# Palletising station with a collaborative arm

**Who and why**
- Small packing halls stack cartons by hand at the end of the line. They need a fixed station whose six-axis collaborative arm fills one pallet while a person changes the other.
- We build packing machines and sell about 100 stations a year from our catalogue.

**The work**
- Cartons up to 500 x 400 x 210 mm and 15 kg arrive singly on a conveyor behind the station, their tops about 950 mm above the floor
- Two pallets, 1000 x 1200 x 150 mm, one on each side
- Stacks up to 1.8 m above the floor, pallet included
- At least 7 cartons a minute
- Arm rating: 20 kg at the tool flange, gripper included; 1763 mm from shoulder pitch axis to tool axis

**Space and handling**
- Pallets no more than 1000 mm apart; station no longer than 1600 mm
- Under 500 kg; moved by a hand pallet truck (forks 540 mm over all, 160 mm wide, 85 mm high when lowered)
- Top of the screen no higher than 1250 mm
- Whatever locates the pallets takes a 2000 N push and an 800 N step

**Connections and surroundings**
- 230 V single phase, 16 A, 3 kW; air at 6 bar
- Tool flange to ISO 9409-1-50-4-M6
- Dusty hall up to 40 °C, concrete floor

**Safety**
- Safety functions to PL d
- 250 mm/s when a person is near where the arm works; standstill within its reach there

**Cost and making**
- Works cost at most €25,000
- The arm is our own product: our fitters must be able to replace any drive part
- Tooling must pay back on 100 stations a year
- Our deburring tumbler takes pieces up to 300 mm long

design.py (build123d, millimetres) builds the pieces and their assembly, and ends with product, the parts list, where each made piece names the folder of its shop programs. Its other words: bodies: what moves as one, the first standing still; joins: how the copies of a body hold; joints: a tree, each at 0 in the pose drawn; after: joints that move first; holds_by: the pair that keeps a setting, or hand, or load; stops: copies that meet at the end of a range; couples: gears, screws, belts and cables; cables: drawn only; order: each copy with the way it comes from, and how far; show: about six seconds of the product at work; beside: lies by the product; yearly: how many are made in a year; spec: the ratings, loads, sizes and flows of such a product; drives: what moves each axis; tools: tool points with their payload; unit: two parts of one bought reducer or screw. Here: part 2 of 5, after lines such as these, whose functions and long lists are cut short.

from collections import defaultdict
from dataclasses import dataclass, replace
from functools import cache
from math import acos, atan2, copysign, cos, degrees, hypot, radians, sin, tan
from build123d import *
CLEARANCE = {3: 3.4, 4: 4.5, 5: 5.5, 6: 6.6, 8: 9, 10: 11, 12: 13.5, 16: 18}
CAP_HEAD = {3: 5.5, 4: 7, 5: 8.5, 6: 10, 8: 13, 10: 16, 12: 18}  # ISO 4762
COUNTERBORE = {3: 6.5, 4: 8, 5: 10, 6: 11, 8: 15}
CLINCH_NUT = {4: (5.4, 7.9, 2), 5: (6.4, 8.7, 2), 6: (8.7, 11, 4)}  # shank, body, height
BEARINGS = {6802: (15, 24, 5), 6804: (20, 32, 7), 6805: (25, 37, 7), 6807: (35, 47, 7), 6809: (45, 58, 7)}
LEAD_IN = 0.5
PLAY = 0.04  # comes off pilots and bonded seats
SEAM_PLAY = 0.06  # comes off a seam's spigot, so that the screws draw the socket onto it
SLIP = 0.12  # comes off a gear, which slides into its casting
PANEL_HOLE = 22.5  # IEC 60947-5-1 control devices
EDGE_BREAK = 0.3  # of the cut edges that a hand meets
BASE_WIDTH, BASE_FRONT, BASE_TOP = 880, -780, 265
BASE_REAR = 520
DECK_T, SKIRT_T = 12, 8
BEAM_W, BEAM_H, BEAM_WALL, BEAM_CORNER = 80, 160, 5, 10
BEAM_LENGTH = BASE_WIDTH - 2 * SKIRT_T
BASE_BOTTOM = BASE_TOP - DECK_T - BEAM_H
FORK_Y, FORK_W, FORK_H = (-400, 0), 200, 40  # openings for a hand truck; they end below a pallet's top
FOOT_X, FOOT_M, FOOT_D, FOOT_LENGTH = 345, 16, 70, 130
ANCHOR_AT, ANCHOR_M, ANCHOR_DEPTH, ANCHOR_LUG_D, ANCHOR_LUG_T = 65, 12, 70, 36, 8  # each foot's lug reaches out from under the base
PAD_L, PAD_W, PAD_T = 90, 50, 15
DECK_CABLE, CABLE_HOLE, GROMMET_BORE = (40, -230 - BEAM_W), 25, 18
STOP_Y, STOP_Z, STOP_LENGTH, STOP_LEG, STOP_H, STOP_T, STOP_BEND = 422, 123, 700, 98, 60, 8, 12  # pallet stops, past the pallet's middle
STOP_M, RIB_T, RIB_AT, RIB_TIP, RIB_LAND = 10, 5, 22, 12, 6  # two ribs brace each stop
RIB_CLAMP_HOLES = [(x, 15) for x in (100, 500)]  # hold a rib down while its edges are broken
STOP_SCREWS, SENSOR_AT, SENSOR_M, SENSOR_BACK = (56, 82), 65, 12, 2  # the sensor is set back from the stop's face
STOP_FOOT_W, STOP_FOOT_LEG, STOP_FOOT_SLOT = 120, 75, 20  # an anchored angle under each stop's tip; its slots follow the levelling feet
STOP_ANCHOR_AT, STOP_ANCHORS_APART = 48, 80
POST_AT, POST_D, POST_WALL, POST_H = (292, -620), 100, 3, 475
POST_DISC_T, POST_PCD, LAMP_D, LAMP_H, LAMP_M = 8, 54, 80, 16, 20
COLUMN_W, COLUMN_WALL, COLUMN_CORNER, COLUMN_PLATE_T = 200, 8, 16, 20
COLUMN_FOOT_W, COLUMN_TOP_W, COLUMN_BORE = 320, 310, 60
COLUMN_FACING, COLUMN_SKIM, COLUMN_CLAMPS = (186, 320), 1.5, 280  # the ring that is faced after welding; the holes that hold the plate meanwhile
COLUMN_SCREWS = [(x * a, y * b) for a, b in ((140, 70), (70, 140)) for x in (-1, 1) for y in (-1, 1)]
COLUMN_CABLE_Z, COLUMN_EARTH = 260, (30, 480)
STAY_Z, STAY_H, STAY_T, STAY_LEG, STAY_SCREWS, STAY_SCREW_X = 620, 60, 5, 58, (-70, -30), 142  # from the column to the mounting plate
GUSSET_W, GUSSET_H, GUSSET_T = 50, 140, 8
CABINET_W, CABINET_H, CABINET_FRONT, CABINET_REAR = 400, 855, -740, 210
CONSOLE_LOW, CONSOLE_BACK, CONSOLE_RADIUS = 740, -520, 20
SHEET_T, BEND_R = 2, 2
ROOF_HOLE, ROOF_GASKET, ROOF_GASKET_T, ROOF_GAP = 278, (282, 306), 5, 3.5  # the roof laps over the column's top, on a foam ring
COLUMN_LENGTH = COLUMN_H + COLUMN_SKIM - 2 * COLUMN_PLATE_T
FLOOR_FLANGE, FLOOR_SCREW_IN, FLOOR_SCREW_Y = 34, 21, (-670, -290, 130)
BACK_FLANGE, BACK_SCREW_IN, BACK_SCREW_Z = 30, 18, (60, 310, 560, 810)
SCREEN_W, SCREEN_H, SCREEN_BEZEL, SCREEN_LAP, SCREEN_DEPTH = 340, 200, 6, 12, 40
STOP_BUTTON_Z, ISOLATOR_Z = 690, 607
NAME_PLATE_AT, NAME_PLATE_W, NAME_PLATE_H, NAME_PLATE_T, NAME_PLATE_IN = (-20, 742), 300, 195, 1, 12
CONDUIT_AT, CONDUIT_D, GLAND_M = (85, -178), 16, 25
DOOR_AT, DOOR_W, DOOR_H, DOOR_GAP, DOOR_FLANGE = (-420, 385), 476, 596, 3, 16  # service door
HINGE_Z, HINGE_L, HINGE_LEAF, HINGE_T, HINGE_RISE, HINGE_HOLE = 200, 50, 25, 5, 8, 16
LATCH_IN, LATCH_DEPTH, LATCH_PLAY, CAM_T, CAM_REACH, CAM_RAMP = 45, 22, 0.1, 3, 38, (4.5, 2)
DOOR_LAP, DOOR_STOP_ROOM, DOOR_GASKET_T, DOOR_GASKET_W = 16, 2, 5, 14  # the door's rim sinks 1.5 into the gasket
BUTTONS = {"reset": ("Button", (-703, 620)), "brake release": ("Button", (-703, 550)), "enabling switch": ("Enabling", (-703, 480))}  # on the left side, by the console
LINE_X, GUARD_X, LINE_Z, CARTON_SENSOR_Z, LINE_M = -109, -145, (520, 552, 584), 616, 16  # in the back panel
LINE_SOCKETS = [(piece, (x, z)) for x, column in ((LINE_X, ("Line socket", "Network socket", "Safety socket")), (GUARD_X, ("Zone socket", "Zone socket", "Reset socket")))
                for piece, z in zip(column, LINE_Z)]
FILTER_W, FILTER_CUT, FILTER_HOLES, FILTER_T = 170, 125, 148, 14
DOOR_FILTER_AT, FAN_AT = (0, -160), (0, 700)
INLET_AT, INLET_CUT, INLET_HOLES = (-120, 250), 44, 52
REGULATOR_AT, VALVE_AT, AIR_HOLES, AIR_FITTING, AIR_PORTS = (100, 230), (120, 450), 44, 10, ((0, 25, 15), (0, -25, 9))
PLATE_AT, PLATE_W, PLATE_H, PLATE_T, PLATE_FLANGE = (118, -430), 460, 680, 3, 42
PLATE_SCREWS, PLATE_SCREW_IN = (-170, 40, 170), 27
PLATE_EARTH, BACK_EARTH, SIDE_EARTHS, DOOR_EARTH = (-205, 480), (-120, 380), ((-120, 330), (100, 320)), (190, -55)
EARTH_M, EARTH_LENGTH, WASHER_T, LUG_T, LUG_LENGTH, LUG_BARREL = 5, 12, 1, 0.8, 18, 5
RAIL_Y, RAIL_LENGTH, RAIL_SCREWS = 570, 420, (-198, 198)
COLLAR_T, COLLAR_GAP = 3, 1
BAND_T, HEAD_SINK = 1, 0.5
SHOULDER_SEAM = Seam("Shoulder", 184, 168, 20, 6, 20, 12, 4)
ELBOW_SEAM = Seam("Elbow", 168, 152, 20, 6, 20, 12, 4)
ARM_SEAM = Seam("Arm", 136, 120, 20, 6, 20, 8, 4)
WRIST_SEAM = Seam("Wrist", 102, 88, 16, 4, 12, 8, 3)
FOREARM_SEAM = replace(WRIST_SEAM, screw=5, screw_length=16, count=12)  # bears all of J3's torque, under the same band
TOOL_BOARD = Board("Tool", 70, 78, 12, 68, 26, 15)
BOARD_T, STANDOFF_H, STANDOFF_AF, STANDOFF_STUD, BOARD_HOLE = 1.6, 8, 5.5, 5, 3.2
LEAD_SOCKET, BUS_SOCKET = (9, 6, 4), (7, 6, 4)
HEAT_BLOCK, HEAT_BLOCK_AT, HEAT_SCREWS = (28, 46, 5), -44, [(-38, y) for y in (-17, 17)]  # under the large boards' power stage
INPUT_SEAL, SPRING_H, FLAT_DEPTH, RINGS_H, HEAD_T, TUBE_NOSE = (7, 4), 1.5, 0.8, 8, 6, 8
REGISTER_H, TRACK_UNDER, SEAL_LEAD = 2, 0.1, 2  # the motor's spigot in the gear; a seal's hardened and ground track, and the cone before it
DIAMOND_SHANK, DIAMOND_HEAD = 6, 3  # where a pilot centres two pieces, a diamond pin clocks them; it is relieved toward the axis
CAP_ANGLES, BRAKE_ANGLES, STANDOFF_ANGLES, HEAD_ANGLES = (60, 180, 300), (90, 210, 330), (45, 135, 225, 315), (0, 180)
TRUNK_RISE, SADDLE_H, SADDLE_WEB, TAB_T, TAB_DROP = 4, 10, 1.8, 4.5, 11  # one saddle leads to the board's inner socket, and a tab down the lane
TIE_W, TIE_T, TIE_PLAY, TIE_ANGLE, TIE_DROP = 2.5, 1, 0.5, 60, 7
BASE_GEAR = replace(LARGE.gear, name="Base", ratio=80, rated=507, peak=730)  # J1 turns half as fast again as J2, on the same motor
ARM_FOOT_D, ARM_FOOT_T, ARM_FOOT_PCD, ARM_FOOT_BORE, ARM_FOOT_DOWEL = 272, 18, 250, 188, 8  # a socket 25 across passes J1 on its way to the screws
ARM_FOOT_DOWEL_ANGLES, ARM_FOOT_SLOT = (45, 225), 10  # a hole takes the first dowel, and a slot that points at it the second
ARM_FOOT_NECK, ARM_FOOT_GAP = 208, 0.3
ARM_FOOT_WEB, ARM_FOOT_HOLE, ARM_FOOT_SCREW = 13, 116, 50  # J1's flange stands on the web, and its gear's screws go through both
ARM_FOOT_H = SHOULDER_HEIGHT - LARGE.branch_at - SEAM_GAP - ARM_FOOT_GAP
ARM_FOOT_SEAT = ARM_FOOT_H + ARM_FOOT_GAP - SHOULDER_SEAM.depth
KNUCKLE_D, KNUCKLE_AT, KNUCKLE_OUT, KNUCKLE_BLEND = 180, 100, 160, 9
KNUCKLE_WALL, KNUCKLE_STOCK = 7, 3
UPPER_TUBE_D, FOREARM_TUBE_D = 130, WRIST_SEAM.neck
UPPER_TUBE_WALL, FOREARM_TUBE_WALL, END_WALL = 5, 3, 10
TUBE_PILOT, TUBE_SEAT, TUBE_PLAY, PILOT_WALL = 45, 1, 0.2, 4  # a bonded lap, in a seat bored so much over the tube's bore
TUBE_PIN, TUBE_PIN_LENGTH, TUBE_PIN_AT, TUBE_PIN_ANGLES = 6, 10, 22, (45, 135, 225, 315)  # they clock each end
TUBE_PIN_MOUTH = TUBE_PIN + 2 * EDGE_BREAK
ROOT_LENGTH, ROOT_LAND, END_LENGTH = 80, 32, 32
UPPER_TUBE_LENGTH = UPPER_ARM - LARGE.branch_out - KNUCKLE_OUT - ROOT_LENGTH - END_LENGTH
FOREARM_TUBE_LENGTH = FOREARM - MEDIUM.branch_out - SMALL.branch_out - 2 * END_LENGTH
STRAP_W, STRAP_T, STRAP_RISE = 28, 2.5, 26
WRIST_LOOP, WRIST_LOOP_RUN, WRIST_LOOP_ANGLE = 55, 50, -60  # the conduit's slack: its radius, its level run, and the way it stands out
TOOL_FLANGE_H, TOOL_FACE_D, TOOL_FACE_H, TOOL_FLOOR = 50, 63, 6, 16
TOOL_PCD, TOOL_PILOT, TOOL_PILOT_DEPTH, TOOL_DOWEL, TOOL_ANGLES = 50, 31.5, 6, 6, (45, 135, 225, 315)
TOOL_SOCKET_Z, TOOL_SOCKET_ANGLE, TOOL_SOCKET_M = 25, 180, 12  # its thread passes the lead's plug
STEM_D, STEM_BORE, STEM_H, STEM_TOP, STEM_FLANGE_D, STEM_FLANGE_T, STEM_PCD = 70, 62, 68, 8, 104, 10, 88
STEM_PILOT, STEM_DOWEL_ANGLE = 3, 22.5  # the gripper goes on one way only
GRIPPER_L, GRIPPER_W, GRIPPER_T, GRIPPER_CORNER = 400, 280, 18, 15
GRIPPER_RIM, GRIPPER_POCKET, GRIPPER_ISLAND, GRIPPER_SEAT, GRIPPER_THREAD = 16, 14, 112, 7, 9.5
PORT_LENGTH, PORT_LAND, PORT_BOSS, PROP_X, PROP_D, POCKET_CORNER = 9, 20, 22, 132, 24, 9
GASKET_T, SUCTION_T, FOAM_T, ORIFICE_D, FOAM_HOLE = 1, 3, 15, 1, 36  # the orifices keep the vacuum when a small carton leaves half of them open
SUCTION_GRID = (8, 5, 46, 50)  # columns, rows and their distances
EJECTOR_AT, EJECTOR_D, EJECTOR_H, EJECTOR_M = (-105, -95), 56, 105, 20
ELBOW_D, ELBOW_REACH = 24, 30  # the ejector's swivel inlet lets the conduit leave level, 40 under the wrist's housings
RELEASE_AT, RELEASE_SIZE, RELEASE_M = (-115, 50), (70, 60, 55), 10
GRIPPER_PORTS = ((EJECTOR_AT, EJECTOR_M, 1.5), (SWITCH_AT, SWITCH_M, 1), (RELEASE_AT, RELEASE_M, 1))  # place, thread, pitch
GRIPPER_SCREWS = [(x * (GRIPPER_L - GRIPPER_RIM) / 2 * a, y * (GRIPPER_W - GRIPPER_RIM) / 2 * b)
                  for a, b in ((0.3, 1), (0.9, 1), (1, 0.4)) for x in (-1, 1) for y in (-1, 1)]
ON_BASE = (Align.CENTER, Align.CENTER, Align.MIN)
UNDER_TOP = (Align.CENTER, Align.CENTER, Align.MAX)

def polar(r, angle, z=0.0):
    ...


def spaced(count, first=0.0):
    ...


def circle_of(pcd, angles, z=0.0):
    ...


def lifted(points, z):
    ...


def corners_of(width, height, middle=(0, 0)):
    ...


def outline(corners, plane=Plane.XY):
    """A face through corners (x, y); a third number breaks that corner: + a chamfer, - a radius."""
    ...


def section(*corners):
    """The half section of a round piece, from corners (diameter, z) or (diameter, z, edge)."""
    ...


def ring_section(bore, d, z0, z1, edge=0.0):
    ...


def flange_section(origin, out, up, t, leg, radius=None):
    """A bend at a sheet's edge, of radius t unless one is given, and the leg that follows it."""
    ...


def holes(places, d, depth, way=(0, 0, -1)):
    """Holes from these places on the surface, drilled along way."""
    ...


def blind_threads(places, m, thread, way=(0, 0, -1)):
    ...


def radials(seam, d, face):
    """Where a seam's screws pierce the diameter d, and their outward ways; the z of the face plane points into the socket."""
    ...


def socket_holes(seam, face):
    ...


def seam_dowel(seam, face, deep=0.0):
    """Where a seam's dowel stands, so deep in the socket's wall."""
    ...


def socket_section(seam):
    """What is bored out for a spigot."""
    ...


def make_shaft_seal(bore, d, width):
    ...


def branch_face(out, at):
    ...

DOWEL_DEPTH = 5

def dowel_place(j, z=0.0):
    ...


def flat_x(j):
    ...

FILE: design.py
def make_cable_tie(trunk):
    """Round the strands and a saddle's web. It is drawn as a closed ring without its head"""
    width, height = trunk.width + 2 * TIE_PLAY, trunk.d + SADDLE_WEB
    with BuildPart() as tie:
        with BuildSketch():
            with Locations((0, height / 2 - SADDLE_WEB)):
                RectangleRounded(width + 2 * TIE_T, height + 2 * TIE_T, TIE_PLAY + TIE_T)
                RectangleRounded(width, height, TIE_PLAY, mode=Mode.SUBTRACT)
        extrude(amount=TIE_W / 2, both=True)
    return tie.part


def socket_places(b):
    """The mouths of a board's sockets, and the ways they face: hollow shaft, branch, motor, brake, encoder."""
    return [((0, b.inner_mouth), (0, -1)), ((b.mouth, 0), (1, 0)), ((-b.mouth, 0), (-1, 0)), ((-b.lead_x, -b.mouth), (0, -1)), ((b.lead_x, -b.mouth), (0, -1))]


def in_socket(place, back, side):
    (x, y), (dx, dy) = place
    return x - back * dx - side * dy, y - back * dy + side * dx


def bus_places(b):
    """A bus socket stands beside each of the trunk's power sockets."""
    return [(in_socket(place, 0, (b.trunk[0] + BUS_SOCKET[0]) / 2 + 0.75), place[1]) for place in socket_places(b)[:2]]


def power_pins(b):
    """Plus and minus of both trunk sockets, and the motor's three phases."""
    rows = ((-0.5, 0.5), (-0.5, 0.5), (-1, 0, 1))
    return [[in_socket(place, b.pin_back, k * b.pin_pitch) for k in row] for place, row in zip(socket_places(b), rows)]


def board_outline(b):
    with BuildSketch() as face:
        Circle(b.d / 2)
        Rectangle(b.width, b.width, mode=Mode.INTERSECT)
        Circle(b.hole / 2, mode=Mode.SUBTRACT)
        with Locations(*circle_of(b.pcd, STANDOFF_ANGLES)):
            Circle(BOARD_HOLE / 2, mode=Mode.SUBTRACT)
    return face.sketch


def make_drive_board(b):
    with BuildPart() as board:
        extrude(board_outline(b), amount=BOARD_T)
        holes([pin for socket in power_pins(b) for pin in socket], b.pin_hole, BOARD_T, (0, 0, 1))
    return board.part


def band_width(seam):
    return seam.depth - 0.5


def make_seam_band(seam):
    with BuildPart() as band:
        revolve(ring_section(seam.neck, seam.neck + 2 * BAND_T, 0, band_width(seam)), Axis.Z)
    return band.part


# ================================================================ joint: bought units
def spline_end(g):
    return g.length - REGISTER_H - 2.5


def roller_track(g, play):
    """The vee in which the crossed rollers run, from the front of the bearing to its rear."""
    d, z, vee = g.spline_d + 1 + play, (g.spline_length + spline_end(g)) / 2, (g.pcd - g.spline_d - g.screw - 4) / 2
    return [(d, g.spline_length), (d, z - vee), (d + 2 * vee, z), (d, z + vee), (d, spline_end(g))]


def make_flexspline(j):
    """Teeth and rollers are left out, and the wave generator is drawn round"""
    g, brim = j.gear, j.gear.length - REGISTER_H - 0.5
    with BuildPart() as hat:
        revolve(section(*roller_track(g, 0.1), (g.spline_d + 1.1, brim - 1), (g.flex_d, brim - 1), (g.flex_d, 1), (g.flex_d - 2, 1), (g.flex_d - 2, brim),
                        (g.register, brim), (g.register, g.length, 0.3), (g.d - SLIP, g.length, LEAD_IN), (g.d - SLIP, g.spline_length, LEAD_IN)), Axis.Z)
        holes(circle_of(g.pcd, g.case_angles, g.length), CLEARANCE[g.screw], g.length - g.spline_length)
    return hat.part


def spline_thread(j):
    return j.gear.flange_screws[2] - j.web + 2


def make_circular_spline(j):
    g = j.gear
    with BuildPart() as spline:
        revolve(section((g.flex_d + 0.1, 0), (g.spline_d - PLAY, 0, LEAD_IN), (g.spline_d - PLAY, g.spline_length), *roller_track(g, 0),
                        (g.flex_d + 5, spline_end(g)), (g.flex_d + 5, g.spline_length), (g.flex_d + 0.1, g.spline_length)), Axis.Z)
        holes(circle_of(g.spline_pcd, g.flange_angles), g.flange_screw, spline_thread(j), (0, 0, 1))
        holes([dowel_place(j)], j.dowel, DOWEL_DEPTH, (0, 0, 1))
    return spline.part


def flatted_bore(j, start, length):
    with BuildSketch(Plane.XY.offset(start)) as bore:
        Circle((j.shaft_d - 1) / 2)
        with Locations((flat_x(j) + PLAY / 2, 0)):
            Rectangle(2, j.shaft_d, align=(Align.MIN, Align.CENTER), mode=Mode.SUBTRACT)
    extrude(bore.sketch, amount=length, mode=Mode.SUBTRACT)


def make_wave_generator(j):
    g = j.gear
    with BuildPart() as cam:
        Cylinder((g.flex_d - 2.1) / 2, g.spline_length + 1, align=ON_BASE)
        Cylinder(g.flex_d, 1, align=ON_BASE, mode=Mode.SUBTRACT)
        for z in (0, g.spline_length - 1):  # the flexible bearing's ball track
            revolve(ring_section(0.78 * g.flex_d, 0.9 * g.flex_d, z, z + 3), Axis.Z, mode=Mode.SUBTRACT)
        flatted_bore(j, 0, g.length)
        Cylinder(j.tube_seal[0] / 2, j.z_rotor, align=ON_BASE, mode=Mode.SUBTRACT)
    return cam.part


def make_stator(j):
    bore, coils = j.rotor_d + 1, 12
    with BuildPart() as stator:
        revolve(ring_section(bore, j.stator_d - PLAY, j.z_stack, j.z_stack + j.stack), Axis.Z)
        with Locations((0, 0, j.z_stack + j.stack / 2)):
            with PolarLocations((bore + j.stator_d) / 4 - 1, coils):
                Box((j.stator_d - bore) / 2 - 4, 0.24 * bore, j.stack + 2 * j.winding)
    return stator.part


def make_magnet_ring(j):
    with BuildPart() as rotor:
        revolve(ring_section(j.rotor_bore, j.rotor_d, j.z_stack, j.z_stack + j.stack, LEAD_IN), Axis.Z)
    return rotor.part


def make_input_seal(j):
    return make_shaft_seal(j.shaft_d - TRACK_UNDER, j.shaft_d + INPUT_SEAL[0], INPUT_SEAL[1])


def make_tube_seal(j):
    return make_shaft_seal(j.tube_d - TRACK_UNDER, *j.tube_seal)


def make_heat_pad(b):
    """Lies under the power stage, squeezed by a fifth or more."""
    with BuildPart() as pad:
        with Locations((b.pin_back - b.mouth, 0)):
            Box(*b.heat_pad, align=ON_BASE)
    return pad.part


HEAT_SINK_D = 7


def make_heat_block():
    """Bridges the standoffs' height between the encoder cup and a thin pad."""
    length, width, t = HEAT_BLOCK
    with BuildPart() as block:
        with BuildSketch():
            with Locations((HEAT_BLOCK_AT, 0)):
                RectangleRounded(length, width, 4)
        extrude(amount=t)
        with Locations(*lifted(HEAT_SCREWS, t)):
            CounterSinkHole(CLEARANCE[3] / 2, HEAT_SINK_D / 2, counter_sink_angle=90)
    return block.part


def make_wave_spring(j):
    """Free it is 3 high; its waves are drawn as a ring of the fitted height"""
    d = BEARINGS[j.bearing][1]
    with BuildPart() as spring:
        revolve(ring_section(d - 5, d - 0.4, 0, SPRING_H), Axis.Z)
    return spring.part


def make_brake(j):
    lining = j.brake_pcd - j.screw - 3
    with BuildPart() as brake:
        revolve(section((j.shaft_d + 4, j.z_shield), (j.brake_d - PLAY, j.z_shield, LEAD_IN), (j.brake_d - PLAY, j.z_brake, 0.3), (j.shaft_d + 4, j.z_brake),
                        (j.shaft_d + 4, j.z_shield + 5.6), (lining + 1, j.z_shield + 5.6), (lining + 1, j.z_shield + 2.4), (j.shaft_d + 4, j.z_shield + 2.4)), Axis.Z)
        holes(circle_of(j.brake_pcd, BRAKE_ANGLES, j.z_brake), CLEARANCE[j.screw], j.brake_length)
    return brake.part


def make_brake_disc(j):
    hub, lining = j.shaft_d + 3, j.brake_pcd - j.screw - 3
    with BuildPart() as disc:
        revolve(section((0, j.z_shield), (hub, j.z_shield), (hub, j.z_shield + 2.5), (lining, j.z_shield + 2.5), (lining, j.z_shield + 5.5),
                        (hub, j.z_shield + 5.5), (hub, j.z_brake + 0.8), (0, j.z_brake + 0.8)), Axis.Z)
        flatted_bore(j, j.z_shield, j.brake_length + 1)
    return disc.part


def make_motor_ring(j):
    d, z = j.brake_pcd - CAP_HEAD[j.screw] - 2, j.z_brake
    with BuildPart() as ring:
        revolve(section((j.shaft_d - 3, z + 1), (d, z + 1), (d, z + RINGS_H - 0.5), (j.shaft_d + 4, z + RINGS_H - 0.5), (j.shaft_d + 4, z + 4), (j.shaft_d - 3, z + 4)), Axis.Z)
    return ring.part


def make_output_ring(j):
    with BuildPart() as ring:
        revolve(ring_section(j.ring_bore, j.shaft_d + 2, j.z_brake + 4.5, j.z_brake + RINGS_H - 0.5), Axis.Z)
    return ring.part


def make_read_head(j):
    with BuildPart() as head:
        revolve(ring_section(j.tube_seat + 4, j.head_d, j.z_head - HEAD_T, j.z_head), Axis.Z)
        holes(circle_of(j.head_pcd, HEAD_ANGLES, j.z_head), 3, HEAD_T)
    return head.part


def make_socket(width, length, height):
    """A keyed, latching board socket with its plug, which grips the cable; that leaves along +x from the mouth at x = 0."""
    with BuildPart() as socket:
        Box(length, width, height, align=(Align.MAX, Align.CENTER, Align.MIN))
        chamfer(socket.edges().filter_by(Axis.X).group_by(Axis.Y)[0], height / 4)
    return socket.part


# ================================================================ links
ARM_FOOT_FACE = Plane(origin=(0, 0, ARM_FOOT_H), x_dir=(-1, 0, 0), z_dir=(0, 0, -1))
ARM_FOOT_ANGLES, UNDER_BRANCH = spaced(8, 22.5), (67.5, 112.5)  # the two screws under J1's branch go in from below
ARM_FOOT_SCREWS = circle_of(ARM_FOOT_PCD, [a for a in ARM_FOOT_ANGLES if a not in UNDER_BRANCH])
ARM_FOOT_THREADS = circle_of(ARM_FOOT_PCD, UNDER_BRANCH)
ARM_FOOT_DOWELS = circle_of(ARM_FOOT_PCD, ARM_FOOT_DOWEL_ANGLES)
ARM_FOOT_GEAR_SCREWS = circle_of(BASE_GEAR.spline_pcd, BASE_GEAR.flange_angles, ARM_FOOT_SEAT)


def arm_foot_section():
    socket, under = SHOULDER_SEAM.spigot, ARM_FOOT_SEAT - ARM_FOOT_WEB
    return section((ARM_FOOT_BORE, 0, 1), (ARM_FOOT_D, 0, 1), (ARM_FOOT_D, ARM_FOOT_T, 1), (ARM_FOOT_NECK, ARM_FOOT_T, -2), (ARM_FOOT_NECK, ARM_FOOT_H, LEAD_IN),
                   (socket, ARM_FOOT_H, LEAD_IN), (socket, ARM_FOOT_SEAT), (ARM_FOOT_HOLE, ARM_FOOT_SEAT, 1), (ARM_FOOT_HOLE, under, 1), (socket - 8, under, -3),
                   (socket - 8, under - 10), (ARM_FOOT_BORE, under - 35))


def dowel_slot():
    with BuildSketch() as slot:
        with Locations(ARM_FOOT_DOWELS[1]):
            SlotOverall(ARM_FOOT_SLOT, ARM_FOOT_DOWEL + PLAY, rotation=ARM_FOOT_DOWEL_ANGLES[1])
    return slot.sketch


def make_arm_foot():
    with BuildPart() as foot:
        revolve(arm_foot_section(), Axis.Z)
        holes(ARM_FOOT_SCREWS, CLEARANCE[10], ARM_FOOT_T, (0, 0, 1))
        holes(ARM_FOOT_THREADS, 10, ARM_FOOT_T, (0, 0, 1))
        holes(ARM_FOOT_DOWELS[:1], ARM_FOOT_DOWEL, ARM_FOOT_T, (0, 0, 1))
        extrude(dowel_slot(), amount=ARM_FOOT_T, mode=Mode.SUBTRACT)
        holes(ARM_FOOT_GEAR_SCREWS, CLEARANCE[BASE_GEAR.flange_screw], ARM_FOOT_WEB)
        holes([seam_dowel(SHOULDER_SEAM, ARM_FOOT_FACE)], SHOULDER_SEAM.dowel, DIAMOND_SHANK)
    return foot.part


def dome(d, neck, start, wall=0.0):
    """Half section of the knuckle's ball, which runs out into a neck; with wall, of the room in it."""
    r, land = d / 2 - wall, ELBOW_SEAM.depth + 2
    with BuildSketch(Plane.XZ) as half:
        with BuildLine():
            Polyline((0, KNUCKLE_AT + r), (0, start), (neck / 2, start), (neck / 2, land))
            Spline((neck / 2, land), (r, KNUCKLE_AT), tangents=((0, 1), (0, 1)))
            CenterArc((0, KNUCKLE_AT), r, 0, 90)
        make_face()
    return half.sketch


@cache
def knuckle_skin():
    with BuildPart() as skin:
        revolve(Rot(0, 0, 180) * dome(KNUCKLE_D, ELBOW_SEAM.neck, 0), Axis.Z)
        with Locations(branch_face(KNUCKLE_OUT, KNUCKLE_AT)):
            Cylinder(ARM_SEAM.neck / 2, KNUCKLE_OUT, align=ON_BASE)
        fillet([e for e in skin.edges() if 50 < e.bounding_box().min.X < KNUCKLE_OUT / 2 and e.bounding_box().max.X < KNUCKLE_D / 2], KNUCKLE_BLEND)
    return skin.part


@cache
def knuckle_room(past=0.0):
    with BuildPart() as core:
        revolve(Rot(0, 0, 180) * dome(KNUCKLE_D, ELBOW_SEAM.spigot - 2 * KNUCKLE_STOCK, -past, KNUCKLE_WALL), Axis.Z)
        with Locations(branch_face(KNUCKLE_OUT + past, KNUCKLE_AT)):
            Cylinder(ARM_SEAM.spigot / 2 - KNUCKLE_STOCK, KNUCKLE_OUT + past, align=ON_BASE)
    return core.part


KNUCKLE_SOCKETS = ((ELBOW_SEAM, Plane(origin=(0, 0, 0), x_dir=(-1, 0, 0), z_dir=(0, 0, 1))), (ARM_SEAM, branch_face(KNUCKLE_OUT, KNUCKLE_AT)))


def make_knuckle():
    with BuildPart() as knuckle:
        add(knuckle_skin())
        add(knuckle_room(), mode=Mode.SUBTRACT)
        for seam, face in KNUCKLE_SOCKETS:
            revolve(face * socket_section(seam), Axis(face.origin, face.z_dir), mode=Mode.SUBTRACT)
            socket_holes(seam, face)
    return knuckle.part


END_FACE = Plane(origin=(0, 0, 0), x_dir=(1, 0, 0), z_dir=(0, 0, -1))


def tube_seat(d, wall):
    return d - 2 * wall + TUBE_SEAT


def tube_pins(d, z):
    """Where the pins of a link's end pierce the diameter d, and their outward ways."""
    return [(polar(d / 2, a, z), polar(1, a)) for a in TUBE_PIN_ANGLES]


def tube_end_section(seam, tube_d, tube_wall, length):
    """The spigot points to -z and the tube butts on the shoulder at z = length; a long end flares from the tube to the seam."""
    pilot, spigot, bore = tube_seat(tube_d, tube_wall) - TUBE_PLAY, seam.spigot - SEAM_PLAY, seam.spigot - 2 * END_WALL
    lap, top = tube_seat(tube_d, tube_wall) - 2 * PILOT_WALL, length + TUBE_PILOT
    if length > END_LENGTH:
        outside = [(seam.neck, ROOT_LAND, -8), (tube_d + 6, length - 22, -40), (tube_d, length)]
        inside = [(lap, length - 26, -20), (bore, ROOT_LAND - 8, -10)]
    else:
        outside = [(seam.neck, length - 3), (tube_d, length)] if seam.neck > tube_d else [(tube_d, length)]
        inside = [(lap, length - 4, -5), (bore, length - 18)]
    return section((bore, -seam.depth, 1), (spigot, -seam.depth, 1), (spigot, 0), (seam.neck, 0, LEAD_IN), *outside, (pilot, length), (pilot, top, 1), (lap, top, 1), *inside)


ARM_ROOT = (SHOULDER_SEAM, UPPER_TUBE_D, UPPER_TUBE_WALL, ROOT_LENGTH)
ARM_END = (ARM_SEAM, UPPER_TUBE_D, UPPER_TUBE_WALL, END_LENGTH)
FOREARM_ROOT = (FOREARM_SEAM, FOREARM_TUBE_D, FOREARM_TUBE_WALL, END_LENGTH)
FOREARM_END = (WRIST_SEAM, FOREARM_TUBE_D, FOREARM_TUBE_WALL, END_LENGTH)


def make_tube_end(seam, tube_d, tube_wall, length):
    with BuildPart() as end:
        revolve(tube_end_section(seam, tube_d, tube_wall, length), Axis.Z)
        for place, out in radials(seam, seam.spigot, END_FACE):
            holes([place], seam.screw, END_WALL + 1, -out)
        holes([seam_dowel(seam, END_FACE)], seam.dowel, COLLAR_T + 1, (0, 0, 1))
        for place, out in tube_pins(tube_seat(tube_d, tube_wall), length + TUBE_PIN_AT):
            holes([place], TUBE_PIN, PILOT_WALL + 1, -out)
    return end.part


def link_tube_section(d, wall, length):
    bore, seat, deep = d - 2 * wall, tube_seat(d, wall), TUBE_PILOT + 1
    return section((seat, 0, LEAD_IN), (d, 0, EDGE_BREAK), (d, length, EDGE_BREAK), (seat, length, LEAD_IN), (seat, length - deep), (bore, length - deep - 1), (bore, deep + 1), (seat, deep))


def link_pins(d, length):
    return tube_pins(d, TUBE_PIN_AT) + tube_pins(d, length - TUBE_PIN_AT)


UPPER_TUBE, FOREARM_TUBE = (UPPER_TUBE_D, UPPER_TUBE_WALL, UPPER_TUBE_LENGTH), (FOREARM_TUBE_D, FOREARM_TUBE_WALL, FOREARM_TUBE_LENGTH)


def make_link_tube(d, wall, length):
    with BuildPart() as tube:
        revolve(link_tube_section(d, wall, length), Axis.Z)
        with Locations(*[Plane(origin=place, z_dir=-out) for place, out in link_pins(d, length)]):
            Cylinder(TUBE_PIN / 2, wall + 1, align=ON_BASE, mode=Mode.SUBTRACT)
            Cone(TUBE_PIN_MOUTH / 2 + 1, TUBE_PIN_MOUTH / 2 - 1, 2, mode=Mode.SUBTRACT)
    return tube.part


def plain_tube_section(d, wall, length):
    return ring_section(d - 2 * wall, d, 0, length, EDGE_BREAK)


def make_tube(d, wall, length):
    with BuildPart() as tube:
        revolve(plain_tube_section(d, wall, length), Axis.Z)
    return tube.part


def strap_eye(d):
    return d / 2 + STRAP_RISE


def make_conduit_strap(d):
    """A hook-and-loop strap round the arm, with an eye for the conduit on its +x side."""
    with BuildPart() as strap:
        with BuildSketch():
            Circle(d / 2 + STRAP_T)
            with Locations((d / 2, 0)):
                Rectangle(STRAP_RISE, CONDUIT_D, align=(Align.MIN, Align.CENTER))
            with Locations((strap_eye(d), 0)):
                Circle(CONDUIT_D / 2 + 5)
                Circle(CONDUIT_D / 2 + 1.5, mode=Mode.SUBTRACT)
            Circle(d / 2, mode=Mode.SUBTRACT)
        extrude(amount=STRAP_W / 2, both=True)
    return strap.part


# ================================================================ tool flange and gripper
TOOL_FLANGE_FACE = Plane(origin=(0, 0, TOOL_FLANGE_H), x_dir=(1, 0, 0), z_dir=(0, 0, -1))
TOOL_STANDOFFS = circle_of(TOOL_BOARD.pcd, STANDOFF_ANGLES, TOOL_FLOOR)
TOOL_BOARD_SOCKETS = socket_places(TOOL_BOARD)[0:3:2]  # toward the hollow shaft, and toward the tool socket
TOOL_BOARD_TOP = TOOL_FLOOR + STANDOFF_H + BOARD_T


def tool_flange_section():
    s, socket = WRIST_SEAM, TOOL_FLANGE_H - WRIST_SEAM.depth - 1
    return section((TOOL_PILOT, 0, LEAD_IN), (TOOL_FACE_D, 0, LEAD_IN), (TOOL_FACE_D, TOOL_FACE_H), (s.neck, TOOL_FACE_H, -5), (s.neck, TOOL_FLANGE_H, LEAD_IN),
                   (s.spigot, TOOL_FLANGE_H, LEAD_IN), (s.spigot, socket), (s.spigot - 4, socket), (s.spigot - 4, TOOL_FLOOR, -2), (TOOL_PILOT, TOOL_FLOOR, LEAD_IN))


def make_tool_flange():
    with BuildPart() as flange:
        revolve(tool_flange_section(), Axis.Z)
        holes(circle_of(TOOL_PCD, TOOL_ANGLES), 6, TOOL_FLOOR, (0, 0, 1))
        holes([polar(TOOL_PCD / 2, 0)], TOOL_DOWEL, DIAMOND_SHANK, (0, 0, 1))
        holes([polar(WRIST_SEAM.neck / 2, TOOL_SOCKET_ANGLE, TOOL_SOCKET_Z)], TOOL_SOCKET_M, 11, polar(-1, TOOL_SOCKET_ANGLE))
        blind_threads(TOOL_STANDOFFS, 3, STANDOFF_STUD + 1)
        socket_holes(WRIST_SEAM, TOOL_FLANGE_FACE)
    return flange.part


def make_tool_board():
    with BuildPart() as board:
        extrude(board_outline(TOOL_BOARD), amount=BOARD_T)
    return board.part


def make_tool_socket():
    with BuildPart() as socket:
        revolve(section((0, -9), (TOOL_SOCKET_M, -9, LEAD_IN), (TOOL_SOCKET_M, 0), (15, 0), (15, 3), (10, 3), (10, 22, 1), (0, 22)), Axis.Z)
    return socket.part


def gripper_stem_section():
    pilot, top = TOOL_PILOT - PLAY, STEM_H + TOOL_PILOT_DEPTH - 1
    return section((STEM_BORE, -STEM_PILOT, LEAD_IN), (STEM_D - PLAY, -STEM_PILOT, LEAD_IN), (STEM_D - PLAY, 0), (STEM_FLANGE_D, 0, LEAD_IN),
                   (STEM_FLANGE_D, STEM_FLANGE_T, 1), (STEM_D, STEM_FLANGE_T, -2), (STEM_D, STEM_H, 1),
                   (pilot, STEM_H), (pilot, top, LEAD_IN), (0, top), (0, STEM_H - STEM_TOP), (STEM_BORE, STEM_H - STEM_TOP))


STEM_DOWEL = polar(STEM_PCD / 2, STEM_DOWEL_ANGLE)


def make_gripper_stem():
    with BuildPart() as stem:
        revolve(gripper_stem_section(), Axis.Z)
        holes(circle_of(TOOL_PCD, TOOL_ANGLES, STEM_H), CLEARANCE[6], STEM_TOP)
        holes([polar(TOOL_PCD / 2, 0, STEM_H)], TOOL_DOWEL, STEM_TOP)
        holes(circle_of(STEM_PCD, TOOL_ANGLES, STEM_FLANGE_T), 6, STEM_FLANGE_T)
        holes([STEM_DOWEL], TOOL_DOWEL, STEM_FLANGE_T, (0, 0, 1))
    return stem.part


def gripper_outline(inset=0.0):
    with BuildSketch() as face:
        RectangleRounded(GRIPPER_L - 2 * inset, GRIPPER_W - 2 * inset, max(GRIPPER_CORNER - inset, POCKET_CORNER))
    return face.sketch


PROPS = [(-PROP_X, 0), (PROP_X, 0)]
STEM_SCREWS = circle_of(STEM_PCD, TOOL_ANGLES)  # reached through pad and plate, so that the gripper comes off whole
ISLAND_SCREWS = [(p.X, p.Y) for p in circle_of(STEM_PCD, spaced(4))]


def gripper_pockets():
    """The chamber's two levels and their depths; the lower one leaves the floor thick at the ports."""
    x, y, r = GRIPPER_L / 2 - GRIPPER_RIM, GRIPPER_W / 2 - GRIPPER_RIM, -POCKET_CORNER
    land_x, land_y = (c + PORT_LAND for c in EJECTOR_AT)
    with BuildSketch() as upper:
        add(gripper_outline(GRIPPER_RIM))
        Circle(GRIPPER_ISLAND / 2, mode=Mode.SUBTRACT)
        with Locations(*PROPS):
            Circle(PROP_D / 2, mode=Mode.SUBTRACT)
    with BuildSketch() as lower:
        add(outline([(land_x, -y, r), (x, -y, r), (x, y, r), (-x, y, r), (-x, land_y, r), (land_x, land_y, -PORT_LAND)]))
        add(upper.sketch, mode=Mode.INTERSECT)
        with Locations(RELEASE_AT):
            Circle(PORT_BOSS / 2, mode=Mode.SUBTRACT)
    return (upper.sketch, GRIPPER_T - PORT_LENGTH), (lower.sketch, GRIPPER_POCKET)


def make_gripper_body():
    """The vacuum chamber; its open side lies on z = 0. The island under the stem and two props hold floor and suction plate apart."""
    with BuildPart() as body:
        extrude(gripper_outline(), amount=GRIPPER_T)
        for pocket, depth in gripper_pockets():
            extrude(pocket, amount=depth, dir=(0, 0, 1), mode=Mode.SUBTRACT)
        holes(STEM_SCREWS, CLEARANCE[6], GRIPPER_T, (0, 0, 1))
        holes(STEM_SCREWS, COUNTERBORE[6], GRIPPER_SEAT, (0, 0, 1))
        blind_threads(GRIPPER_SCREWS + ISLAND_SCREWS, 4, GRIPPER_THREAD, (0, 0, 1))
        holes([(0, 0, GRIPPER_T)], STEM_D, STEM_PILOT + 0.5)
        holes([STEM_DOWEL + Vector(0, 0, GRIPPER_T)], TOOL_DOWEL, DIAMOND_SHANK)
        for (x, y), m, _ in GRIPPER_PORTS:
            holes([(x, y, GRIPPER_T)], m, PORT_LENGTH)
    return body.part


def suction_places():
    columns, rows, dx, dy = SUCTION_GRID
    grid = [((i - (columns - 1) / 2) * dx, (k - (rows - 1) / 2) * dy) for i in range(columns) for k in range(rows)]
    return [p for p in grid if hypot(*p) > GRIPPER_ISLAND / 2 + 8]


def make_gripper_gasket():
    with BuildPart() as gasket:
        extrude(gripper_outline(), amount=GASKET_T)
        extrude(gripper_outline(GRIPPER_RIM), amount=GASKET_T, mode=Mode.SUBTRACT)
        holes(GRIPPER_SCREWS, CLEARANCE[4], GASKET_T, (0, 0, 1))
    return gasket.part


def make_island_gasket():
    with BuildPart() as gasket:
        Cylinder(GRIPPER_ISLAND / 2, GASKET_T, align=ON_BASE)
        holes(STEM_SCREWS, COUNTERBORE[6], GASKET_T, (0, 0, 1))
        holes(ISLAND_SCREWS, CLEARANCE[4], GASKET_T, (0, 0, 1))
    return gasket.part


def make_prop_pad():
    with BuildPart() as pad:
        Cylinder(PROP_D / 2, GASKET_T, align=ON_BASE)
    return pad.part


SUCTION_SINK = 9


def make_suction_plate():
    with BuildPart() as plate:
        extrude(gripper_outline(), amount=SUCTION_T)
        holes(suction_places(), ORIFICE_D, SUCTION_T, (0, 0, 1))
        holes(STEM_SCREWS, COUNTERBORE[6], SUCTION_T, (0, 0, 1))
        with Locations(*[Plane(origin=p, z_dir=(0, 0, -1)) for p in GRIPPER_SCREWS + ISLAND_SCREWS]):
            CounterSinkHole(CLEARANCE[4] / 2, SUCTION_SINK / 2, counter_sink_angle=90)
    return plate.part


def make_foam_pad():
    with BuildPart() as pad:
        extrude(gripper_outline(), amount=FOAM_T)
        holes(suction_places(), FOAM_HOLE, FOAM_T, (0, 0, 1))
        holes(STEM_SCREWS, COUNTERBORE[6], FOAM_T, (0, 0, 1))
    return pad.part


ELBOW_Z = EJECTOR_H - ELBOW_D / 2 - 1


def make_ejector():
    """Its inlet swivels about the upright axis, and is drawn in one with it"""
    body = EJECTOR_H - ELBOW_D - 2
    with BuildPart() as ejector:
        revolve(section((14, -PORT_LENGTH), (EJECTOR_M, -PORT_LENGTH, LEAD_IN), (EJECTOR_M, 0), (EJECTOR_D, 0, 2), (EJECTOR_D, body, 3),
                        (ELBOW_D + 8, body), (ELBOW_D + 8, EJECTOR_H, 1), (0, EJECTOR_H), (0, 20), (14, 20)), Axis.Z)
        with Locations(Plane(origin=(0, 0, ELBOW_Z), z_dir=polar(1, WRIST_LOOP_ANGLE))):
            Cylinder(ELBOW_D / 2, ELBOW_REACH, align=ON_BASE)
        with Locations((0, 0, body / 2)):
            with PolarLocations(EJECTOR_D / 2, 6):  # exhaust slots of the silencer
                Box(4, 4, 0.6 * body, mode=Mode.SUBTRACT)
    return ejector.part


def make_port_block(size, m):
    with BuildPart() as block:
        Box(*size, align=ON_BASE)
        fillet(block.edges().filter_by(Axis.Z), 8)
        chamfer(block.edges().group_by(Axis.Z)[-1], 3)
        Cylinder(m / 2, PORT_LENGTH, align=UNDER_TOP)
        holes([(0, 0, -PORT_LENGTH)], m / 2, 2 * PORT_LENGTH, (0, 0, 1))
    return block.part


# ================================================================ base and column
FLOOR_SCREWS = [(x * (CABINET_W / 2 - FLOOR_SCREW_IN), y) for x in (-1, 1) for y in FLOOR_SCREW_Y]
PLATE_FLOOR_SCREWS = [(PLATE_AT[0] + PLATE_SCREW_IN, PLATE_AT[1] - x) for x in PLATE_SCREWS]
POST_SCREWS = circle_of(POST_PCD, spaced(3, 90))
FLOOR_HOLE, BEAM_HOLE_D, COLUMN_DOWEL_DEPTH = 7, 20, 12
STAY_THREADS = [(COLUMN_W / 2, y, STAY_Z - COLUMN_PLATE_T) for y in STAY_SCREWS]
EARTH_THREAD = (COLUMN_EARTH[0], -COLUMN_W / 2, COLUMN_EARTH[1] - COLUMN_PLATE_T)

SKIRT_SCREWS = [(STOP_Y + y, STOP_Z - BASE_BOTTOM, SKIRT_T) for y in STOP_SCREWS]
BEAM_HOLES = [(x, 0, -BEAM_H / 2) for x in (-FOOT_X, FOOT_X)]  # for the feet, and as vents


def make_deck():
    with BuildPart() as deck:
        with BuildSketch():
            with Locations((0, (BASE_FRONT + BASE_REAR) / 2)):
                RectangleRounded(BASE_WIDTH, BASE_REAR - BASE_FRONT, 3)
        extrude(amount=-DECK_T)
        holes([DECK_CABLE, POST_AT], CABLE_HOLE, DECK_T)
        holes([Vector(POST_AT) + p for p in POST_SCREWS], CLEARANCE[6], DECK_T)
        holes(COLUMN_SCREWS, 12, DECK_T)
        holes(FLOOR_SCREWS, FLOOR_HOLE, DECK_T)
        holes(PLATE_FLOOR_SCREWS, 8, DECK_T)
    return deck.part


def make_skirt():
    """x runs along the station and y up from the base's underside."""
    with BuildPart() as skirt:
        forks = [c for y in FORK_Y for c in ((y - FORK_W / 2, 0), (y - FORK_W / 2, FORK_H, -10), (y + FORK_W / 2, FORK_H, -10), (y + FORK_W / 2, 0))]
        extrude(outline([(BASE_FRONT, 0), *forks, (BASE_REAR, 0), (BASE_REAR, BEAM_H), (BASE_FRONT, BEAM_H)]), amount=SKIRT_T, dir=(0, 0, 1))
        holes(SKIRT_SCREWS, STOP_M, SKIRT_T)
    return skirt.part


def box_section(plane, width, height, wall, corner):
    with BuildSketch(plane) as face:
        RectangleRounded(width, height, corner)
        RectangleRounded(width - 2 * wall, height - 2 * wall, corner - wall, mode=Mode.SUBTRACT)
    return face.sketch


def make_cross_beam():
    with BuildPart() as beam:
        extrude(box_section(Plane.YZ, BEAM_W, BEAM_H, BEAM_WALL, BEAM_CORNER), amount=BEAM_LENGTH / 2, both=True)
        holes(BEAM_HOLES, BEAM_HOLE_D, BEAM_WALL, (0, 0, 1))
    return beam.part


def make_foot_pad():
    with BuildPart() as pad:
        with BuildSketch():
            RectangleRounded(PAD_L, PAD_W, 8)
        extrude(amount=PAD_T)
        holes([(0, 0, PAD_T)], FOOT_M, PAD_T)
    return pad.part


def make_levelling_foot():
    """A bolt-down foot with its lug along +x. The spindle turns captive in the plate, and is drawn in one with it"""
    with BuildPart() as foot:
        revolve(section((0, 0), (FOOT_D, 0), (FOOT_D, ANCHOR_LUG_T), (28, 20), (FOOT_M, 20), (FOOT_M, FOOT_LENGTH, 1), (0, FOOT_LENGTH)), Axis.Z)
        with BuildSketch(Plane.XY.offset(20)):
            RegularPolygon(11, 6, major_radius=False)
        extrude(amount=10)
        with BuildSketch():
            SlotCenterPoint((ANCHOR_AT / 2, 0), (ANCHOR_AT, 0), ANCHOR_LUG_D)
        extrude(amount=ANCHOR_LUG_T)
        holes([(ANCHOR_AT, 0)], CLEARANCE[ANCHOR_M], ANCHOR_LUG_T, (0, 0, 1))
    return foot.part


def make_floor_anchor():
    """A concrete screw with a flanged hexagon head, which comes out again when the station is moved. What is in the floor is left out"""
    with BuildPart() as anchor:
        revolve(section((0, 2.5), (2 * ANCHOR_M, 2.5, LEAD_IN), (2 * ANCHOR_M, 0), (ANCHOR_M, 0), (ANCHOR_M, -ANCHOR_LUG_T), (0, -ANCHOR_LUG_T)), Axis.Z)
        with BuildSketch():
            RegularPolygon(8.5, 6, major_radius=False)
        extrude(amount=11)
    return anchor.part


STOP_CORNER, STOP_FOOT_AT = STOP_BEND + STOP_T, sum(STOP_SCREWS) / 2
STOP_THREADS = [(STOP_LENGTH, 0, z) for z in STOP_SCREWS]
STOP_ANCHORS = [(STOP_ANCHOR_AT, y * STOP_ANCHORS_APART / 2, STOP_T) for y in (-1, 1)]


def make_pallet_stop():
    """x runs out from the skirt, and z back from the face that the pallet meets. One leg is screwed to the skirt, the other to the foot."""
    with BuildPart() as stop:
        with Locations((STOP_LENGTH / 2, 0)):
            Box(STOP_LENGTH - 2 * STOP_CORNER, STOP_H, STOP_T, align=ON_BASE)
        for x, out in ((STOP_CORNER, -1), (STOP_LENGTH - STOP_CORNER, 1)):
            extrude(flange_section((x, 0, 0), (out, 0, 0), (0, 0, 1), STOP_T, STOP_LEG, STOP_BEND), amount=STOP_H / 2, both=True)
        holes([(0, 0, z) for z in STOP_SCREWS], CLEARANCE[STOP_M], STOP_T, (1, 0, 0))
        holes(STOP_THREADS, STOP_M, STOP_T, (-1, 0, 0))
        holes([(SENSOR_AT, 0, STOP_T)], SENSOR_M, STOP_T)
    return stop.part


def make_stop_foot():
    """Stands on z = 0, with its back on the stop's tip at x = 0."""
    with BuildPart() as foot:
        extrude(outline([(STOP_CORNER, -STOP_FOOT_W / 2), (STOP_FOOT_LEG, -STOP_FOOT_W / 2, -8), (STOP_FOOT_LEG, STOP_FOOT_W / 2, -8), (STOP_CORNER, STOP_FOOT_W / 2)]),
                amount=STOP_T, dir=(0, 0, 1))
        extrude(flange_section((STOP_CORNER, 0, 0), (-1, 0, 0), (0, 0, 1), STOP_T, STOP_Z + STOP_H / 2, STOP_BEND), amount=STOP_FOOT_W / 2, both=True)
        fillet(foot.edges().filter_by(Axis.X).group_by(Axis.Z)[-1], 8)
        with BuildSketch(Plane.YZ):
            with Locations(*[(z - STOP_FOOT_AT, STOP_Z) for z in STOP_SCREWS]):
                SlotCenterToCenter(STOP_FOOT_SLOT, CLEARANCE[STOP_M], rotation=90)
        extrude(amount=STOP_T, mode=Mode.SUBTRACT)
        holes(STOP_ANCHORS, CLEARANCE[ANCHOR_M], STOP_T)
    return foot.part


def make_stop_rib():
    """Lies in the stop's inside corner, which is the origin: x runs along its face and y along its leg."""
    length, root = STOP_LENGTH - STOP_T - STOP_CORNER - RIB_LAND, STOP_LEG - STOP_T - RIB_LAND
    with BuildPart() as rib:
        extrude(outline([(0, 0, STOP_BEND), (length, 0), (length, RIB_TIP, -5), (0, root)]), amount=RIB_T, dir=(0, 0, 1))
        holes(RIB_CLAMP_HOLES, CLEARANCE[5], RIB_T, (0, 0, 1))
    return rib.part


SENSOR_LENGTH, CARTON_SENSOR_OUT = 45, 10


def make_pallet_sensor():
    with BuildPart() as sensor:
        revolve(section((0, 0), (SENSOR_M, 0, LEAD_IN), (SENSOR_M, SENSOR_LENGTH, LEAD_IN), (0, SENSOR_LENGTH)), Axis.Z)
    return sensor.part


def make_post_disc():
    with BuildPart() as disc:
        Cylinder((POST_D - 2 * POST_WALL - 0.3) / 2, POST_DISC_T, align=ON_BASE)
        holes([(0, 0)], LAMP_M, POST_DISC_T, (0, 0, 1))
        holes(POST_SCREWS, 6, POST_DISC_T, (0, 0, 1))
    return disc.part


def make_lamp():
    with BuildPart() as lamp:
        revolve(section((0, -12), (LAMP_M, -12, 1), (LAMP_M, 0), (LAMP_D, 0), (LAMP_D, LAMP_H, -9), (0, LAMP_H)), Axis.Z)
    return lamp.part


def make_column():
    with BuildPart() as column:
        extrude(box_section(Plane.XY, COLUMN_W, COLUMN_W, COLUMN_WALL, COLUMN_CORNER), amount=COLUMN_LENGTH)
        holes([(0, -COLUMN_W / 2, COLUMN_CABLE_Z)], CABLE_HOLE, COLUMN_WALL, (0, 1, 0))
        holes(STAY_THREADS, 6, COLUMN_WALL, (-1, 0, 0))
        holes([EARTH_THREAD], EARTH_M, COLUMN_WALL, (0, 1, 0))
    return column.part


STAY_FRONT = PLATE_AT[1] + PLATE_W / 2


def make_plate_stay():
    """Lies on the column's side at z = 0; x is the cabinet's y, and the leg meets the mounting plate's rear flange."""
    t, start, end = STAY_T, STAY_FRONT + 2 * STAY_T, STAY_SCREWS[1] + 15
    with BuildPart() as stay:
        extrude(outline([(start, -STAY_H / 2), (end, -STAY_H / 2, -8), (end, STAY_H / 2, -8), (start, STAY_H / 2)]), amount=t, dir=(0, 0, 1))
        extrude(flange_section((start, 0, 0), (-1, 0, 0), (0, 0, 1), t, STAY_LEG), amount=STAY_H / 2, both=True)
        holes([(x, 0, t) for x in STAY_SCREWS], FLOOR_HOLE, t)
        holes([(STAY_FRONT, 0, STAY_SCREW_X - COLUMN_W / 2)], FLOOR_HOLE, t, (1, 0, 0))
    return stay.part


def column_plate(width):
    with BuildSketch() as face:
        RectangleRounded(width, width, 12)
        Circle(COLUMN_BORE / 2, mode=Mode.SUBTRACT)
    return face.sketch


def make_column_foot():
    with BuildPart() as plate:
        extrude(column_plate(COLUMN_FOOT_W), amount=COLUMN_PLATE_T)
        holes(COLUMN_SCREWS, CLEARANCE[12], COLUMN_PLATE_T, (0, 0, 1))
    return plate.part


COLUMN_CLAMP_HOLES = lifted(corners_of(COLUMN_CLAMPS, COLUMN_CLAMPS), COLUMN_SKIM)


def make_column_top():
    """The faced ring, on which the arm stands, lies on z = 0."""
    with BuildPart() as plate:
        extrude(column_plate(COLUMN_TOP_W).moved(Pos(0, 0, COLUMN_SKIM)), amount=-COLUMN_PLATE_T)
        revolve(ring_section(*COLUMN_FACING, 0, COLUMN_SKIM), Axis.Z, mode=Mode.SUBTRACT)
        holes(COLUMN_CLAMP_HOLES, CLEARANCE[5], COLUMN_PLATE_T)
        holes(ARM_FOOT_SCREWS, 10, COLUMN_PLATE_T)
        holes(ARM_FOOT_THREADS, CLEARANCE[10], COLUMN_PLATE_T)
        holes(ARM_FOOT_DOWELS, ARM_FOOT_DOWEL, COLUMN_DOWEL_DEPTH)
    return plate.part


def make_roof_gasket():
    with BuildPart() as gasket:
        revolve(ring_section(*ROOF_GASKET, 0, ROOF_GASKET_T), Axis.Z)
    return gasket.part


def make_gusset():
    with BuildPart() as gusset:
        extrude(outline([(0, 0, 10), (GUSSET_W, 0), (GUSSET_W, 12), (12, GUSSET_H), (0, GUSSET_H)]), amount=GUSSET_T, dir=(0, 0, 1))
    return gusset.part


# ================================================================ cabinet: the origin is on the deck, under the arm
CONSOLE_SLOPE = degrees(atan2(CABINET_H - CONSOLE_LOW, CONSOLE_BACK - CABINET_FRONT))
CONSOLE = Plane(origin=(0, (CABINET_FRONT + CONSOLE_BACK) / 2, (CONSOLE_LOW + CABINET_H) / 2), x_dir=(1, 0, 0),
                z_dir=(0, -sin(radians(CONSOLE_SLOPE)), cos(radians(CONSOLE_SLOPE))))
CABINET_BACK = CABINET_REAR - SHEET_T
BEND_OUT = BEND_R + SHEET_T
SCREEN_CUT = (SCREEN_W - 2 * SCREEN_LAP, SCREEN_H - 2 * SCREEN_LAP)
NAME_PLATE_SCREWS = corners_of(NAME_PLATE_W - 2 * NAME_PLATE_IN, NAME_PLATE_H - 2 * NAME_PLATE_IN)
HINGE_Y = DOOR_AT[0] + (DOOR_W + DOOR_GAP) / 2
HINGE_SCREW_Z = [z + dz for z in (-HINGE_Z, HINGE_Z) for dz in (-0.3 * HINGE_L, 0.3 * HINGE_L)]
BACK_SCREWS = [(x * (CABINET_W / 2 - BACK_SCREW_IN), z) for x in (-1, 1) for z in BACK_SCREW_Z]


def console_line(inset=0.0):
    """Front, console and top, seen from the side: the two bends."""
    shift = inset * tan(radians(90 - CONSOLE_SLOPE) / 2), inset * tan(radians(CONSOLE_SLOPE) / 2)
    return [(CABINET_FRONT + inset, CONSOLE_LOW - shift[0], inset - CONSOLE_RADIUS), (CONSOLE_BACK + shift[1], CABINET_H - inset, inset - CONSOLE_RADIUS)]


def make_console_shell():
    t = SHEET_T
    with BuildPart() as shell:
        extrude(outline([(CABINET_FRONT, 0), *console_line(), (CABINET_BACK, CABINET_H), (CABINET_BACK, CABINET_H - t), *console_line(t)[::-1],
                         (CABINET_FRONT + t, 0)], Plane.YZ), amount=CABINET_W / 2 - t, both=True)
        with BuildSketch(CONSOLE):
            RectangleRounded(SCREEN_CUT[0] + 1, SCREEN_CUT[1] + 1, 2)
        with BuildSketch(Plane.XY.offset(CABINET_H)):
            Circle(ROOF_HOLE / 2)
        extrude(amount=-t, mode=Mode.SUBTRACT)
        holes([(*CONDUIT_AT, CABINET_H)], GLAND_M + 0.5, t)
        holes([(0, CABINET_FRONT, z) for z in (STOP_BUTTON_Z, ISOLATOR_Z)], PANEL_HOLE, t, (0, 1, 0))
    return shell.part


def side_wall(hand):
    """One side with its floor and back flanges; hand is 1 on the right and -1 on the left."""
    x, back, inward = hand * CABINET_W / 2, CABINET_BACK - BEND_OUT, (-hand, 0, 0)
    with BuildPart() as wall:
        extrude(outline([(CABINET_FRONT, BEND_OUT), *console_line(), (back, CABINET_H), (back, BEND_OUT)], Plane.YZ.offset(x)), amount=SHEET_T, dir=inward)
        extrude(flange_section((x, CABINET_FRONT + 3, BEND_OUT), (0, 0, -1), inward, SHEET_T, FLOOR_FLANGE), amount=back - CABINET_FRONT - 6, dir=(0, 1, 0))
        extrude(flange_section((x, back, BEND_OUT + 3), (0, 1, 0), inward, SHEET_T, BACK_FLANGE), amount=CABINET_H - BEND_OUT - 6, dir=(0, 0, 1))
        holes([(px, py, SHEET_T) for px, py in FLOOR_SCREWS if px * hand > 0], CLINCH_NUT[6][0], SHEET_T)
        holes([(px, CABINET_BACK, pz) for px, pz in BACK_SCREWS if px * hand > 0], CLINCH_NUT[5][0], SHEET_T, (0, -1, 0))
    return wall.part


def make_right_side():
    with BuildPart() as side:
        add(side_wall(1))
        holes([(CABINET_W / 2, NAME_PLATE_AT[0] + y, NAME_PLATE_AT[1] + z) for y, z in NAME_PLATE_SCREWS], CLINCH_NUT[4][0], SHEET_T, (-1, 0, 0))
    return side.part


def make_left_side():
    with BuildPart() as side:
        add(side_wall(-1))
        with BuildSketch(Plane.YZ.offset(-CABINET_W / 2)):
            with Locations(DOOR_AT):
                RectangleRounded(DOOR_W + 2 * DOOR_GAP, DOOR_H + 2 * DOOR_GAP, 2)
        extrude(amount=SHEET_T, mode=Mode.SUBTRACT)
        holes([(-CABINET_W / 2, HINGE_Y + HINGE_HOLE, DOOR_AT[1] + z) for z in HINGE_SCREW_Z], CLINCH_NUT[5][0], SHEET_T, (1, 0, 0))
        holes([(-CABINET_W / 2, *at) for at in SIDE_EARTHS], EARTH_M, SHEET_T, (1, 0, 0))
        holes([(-CABINET_W / 2, *at) for _, at in BUTTONS.values()], PANEL_HOLE, SHEET_T, (1, 0, 0))
    return side.part


def filter_cut(middle, t):
    with BuildSketch() as cut:
        with Locations(middle):
            RectangleRounded(FILTER_CUT + 1, FILTER_CUT + 1, 2)
    extrude(cut.sketch, amount=t, mode=Mode.SUBTRACT)
    holes(corners_of(FILTER_HOLES, FILTER_HOLES, middle), CLEARANCE[4], t, (0, 0, 1))


def pan(width, height, leg):
    """A sheet on z = 0 with four flanges toward +z; the slits at its corners are closed with sealer before it is coated."""
    x, y = width / 2 - BEND_OUT, height / 2 - BEND_OUT
    Box(2 * x, 2 * y, SHEET_T, align=ON_BASE)
    for way in (-1, 1):
        extrude(flange_section((0, way * y, 0), (0, way, 0), (0, 0, 1), SHEET_T, leg), amount=x - 0.5, both=True)
        extrude(flange_section((way * x, 0, 0), (way, 0, 0), (0, 0, 1), SHEET_T, leg), amount=y - 0.5, both=True)


def make_door():
    """The outer face lies on z = 0, with the hinges at +x."""
    with BuildPart() as door:
        pan(DOOR_W, DOOR_H, DOOR_FLANGE)
        holes([(HINGE_Y - DOOR_AT[0] - HINGE_HOLE, y) for y in HINGE_SCREW_Z], CLINCH_NUT[5][0], SHEET_T, (0, 0, 1))
        holes([(LATCH_IN - DOOR_W / 2, 0)], PANEL_HOLE, SHEET_T, (0, 0, 1))
        holes([DOOR_EARTH], EARTH_M, SHEET_T, (0, 0, 1))
        filter_cut(DOOR_FILTER_AT, SHEET_T)
    return door.part


DOOR_STOP_BACK = LATCH_DEPTH - LATCH_PLAY


def make_door_stop():
    """A rebate all round behind the opening: it carries the gasket, and the latch's cam bears on its back, at z = 0."""
    margin = 2 * (DOOR_GAP + DOOR_STOP_ROOM + SHEET_T)
    with BuildPart() as frame:
        pan(DOOR_W + margin, DOOR_H + margin, DOOR_STOP_BACK - SHEET_T)
        with BuildSketch():
            RectangleRounded(DOOR_W - 2 * DOOR_LAP, DOOR_H - 2 * DOOR_LAP, 5)
        extrude(amount=SHEET_T, mode=Mode.SUBTRACT)
    return frame.part


def make_door_gasket():
    width, height = DOOR_W + 2 * DOOR_GAP, DOOR_H + 2 * DOOR_GAP
    with BuildPart() as gasket:
        with BuildSketch():
            RectangleRounded(width, height, 2)
            RectangleRounded(width - 2 * DOOR_GASKET_W, height - 2 * DOOR_GASKET_W, 5, mode=Mode.SUBTRACT)
        extrude(amount=DOOR_GASKET_T)
    return gasket.part


def pair_at(middle, distance):
    return [(middle[0] + x * distance / 2, middle[1]) for x in (-1, 1)]


def make_back_panel():
    """The outer face lies on z = 0; x and y are the cabinet's x and height."""
    up = (0, 0, 1)
    with BuildPart() as panel:
        with BuildSketch():
            RectangleRounded(CABINET_W, CABINET_H, 2, align=(Align.CENTER, Align.MIN))
        extrude(amount=SHEET_T)
        holes(BACK_SCREWS, CLEARANCE[5] + 0.5, SHEET_T, up)
        holes([BACK_EARTH], EARTH_M, SHEET_T, up)
        filter_cut(FAN_AT, SHEET_T)
        holes([at for _, at in LINE_SOCKETS], LINE_M + 0.3, SHEET_T, up)
        holes([(LINE_X, CARTON_SENSOR_Z)], SENSOR_M + 0.3, SHEET_T, up)
        holes([INLET_AT], INLET_CUT + 1, SHEET_T, up)
        holes(corners_of(INLET_HOLES, INLET_HOLES, INLET_AT) + pair_at(REGULATOR_AT, AIR_HOLES) + pair_at(VALVE_AT, AIR_HOLES), CLEARANCE[4], SHEET_T, up)
        for x, y, d in AIR_PORTS:
            holes([(REGULATOR_AT[0] + x, REGULATOR_AT[1] + y)], d, SHEET_T, up)
    return panel.part


def make_name_plate():
    with BuildPart() as plate:
        with BuildSketch():
            RectangleRounded(NAME_PLATE_W, NAME_PLATE_H, 5)
        extrude(amount=NAME_PLATE_T)
        holes(NAME_PLATE_SCREWS, CLEARANCE[4], NAME_PLATE_T, (0, 0, 1))
    return plate.part


RAIL_SCREWS_AT = [(x, RAIL_Y) for x in RAIL_SCREWS]
STAY_NUT = (-PLATE_W / 2, STAY_Z, PLATE_AT[0] - STAY_SCREW_X)
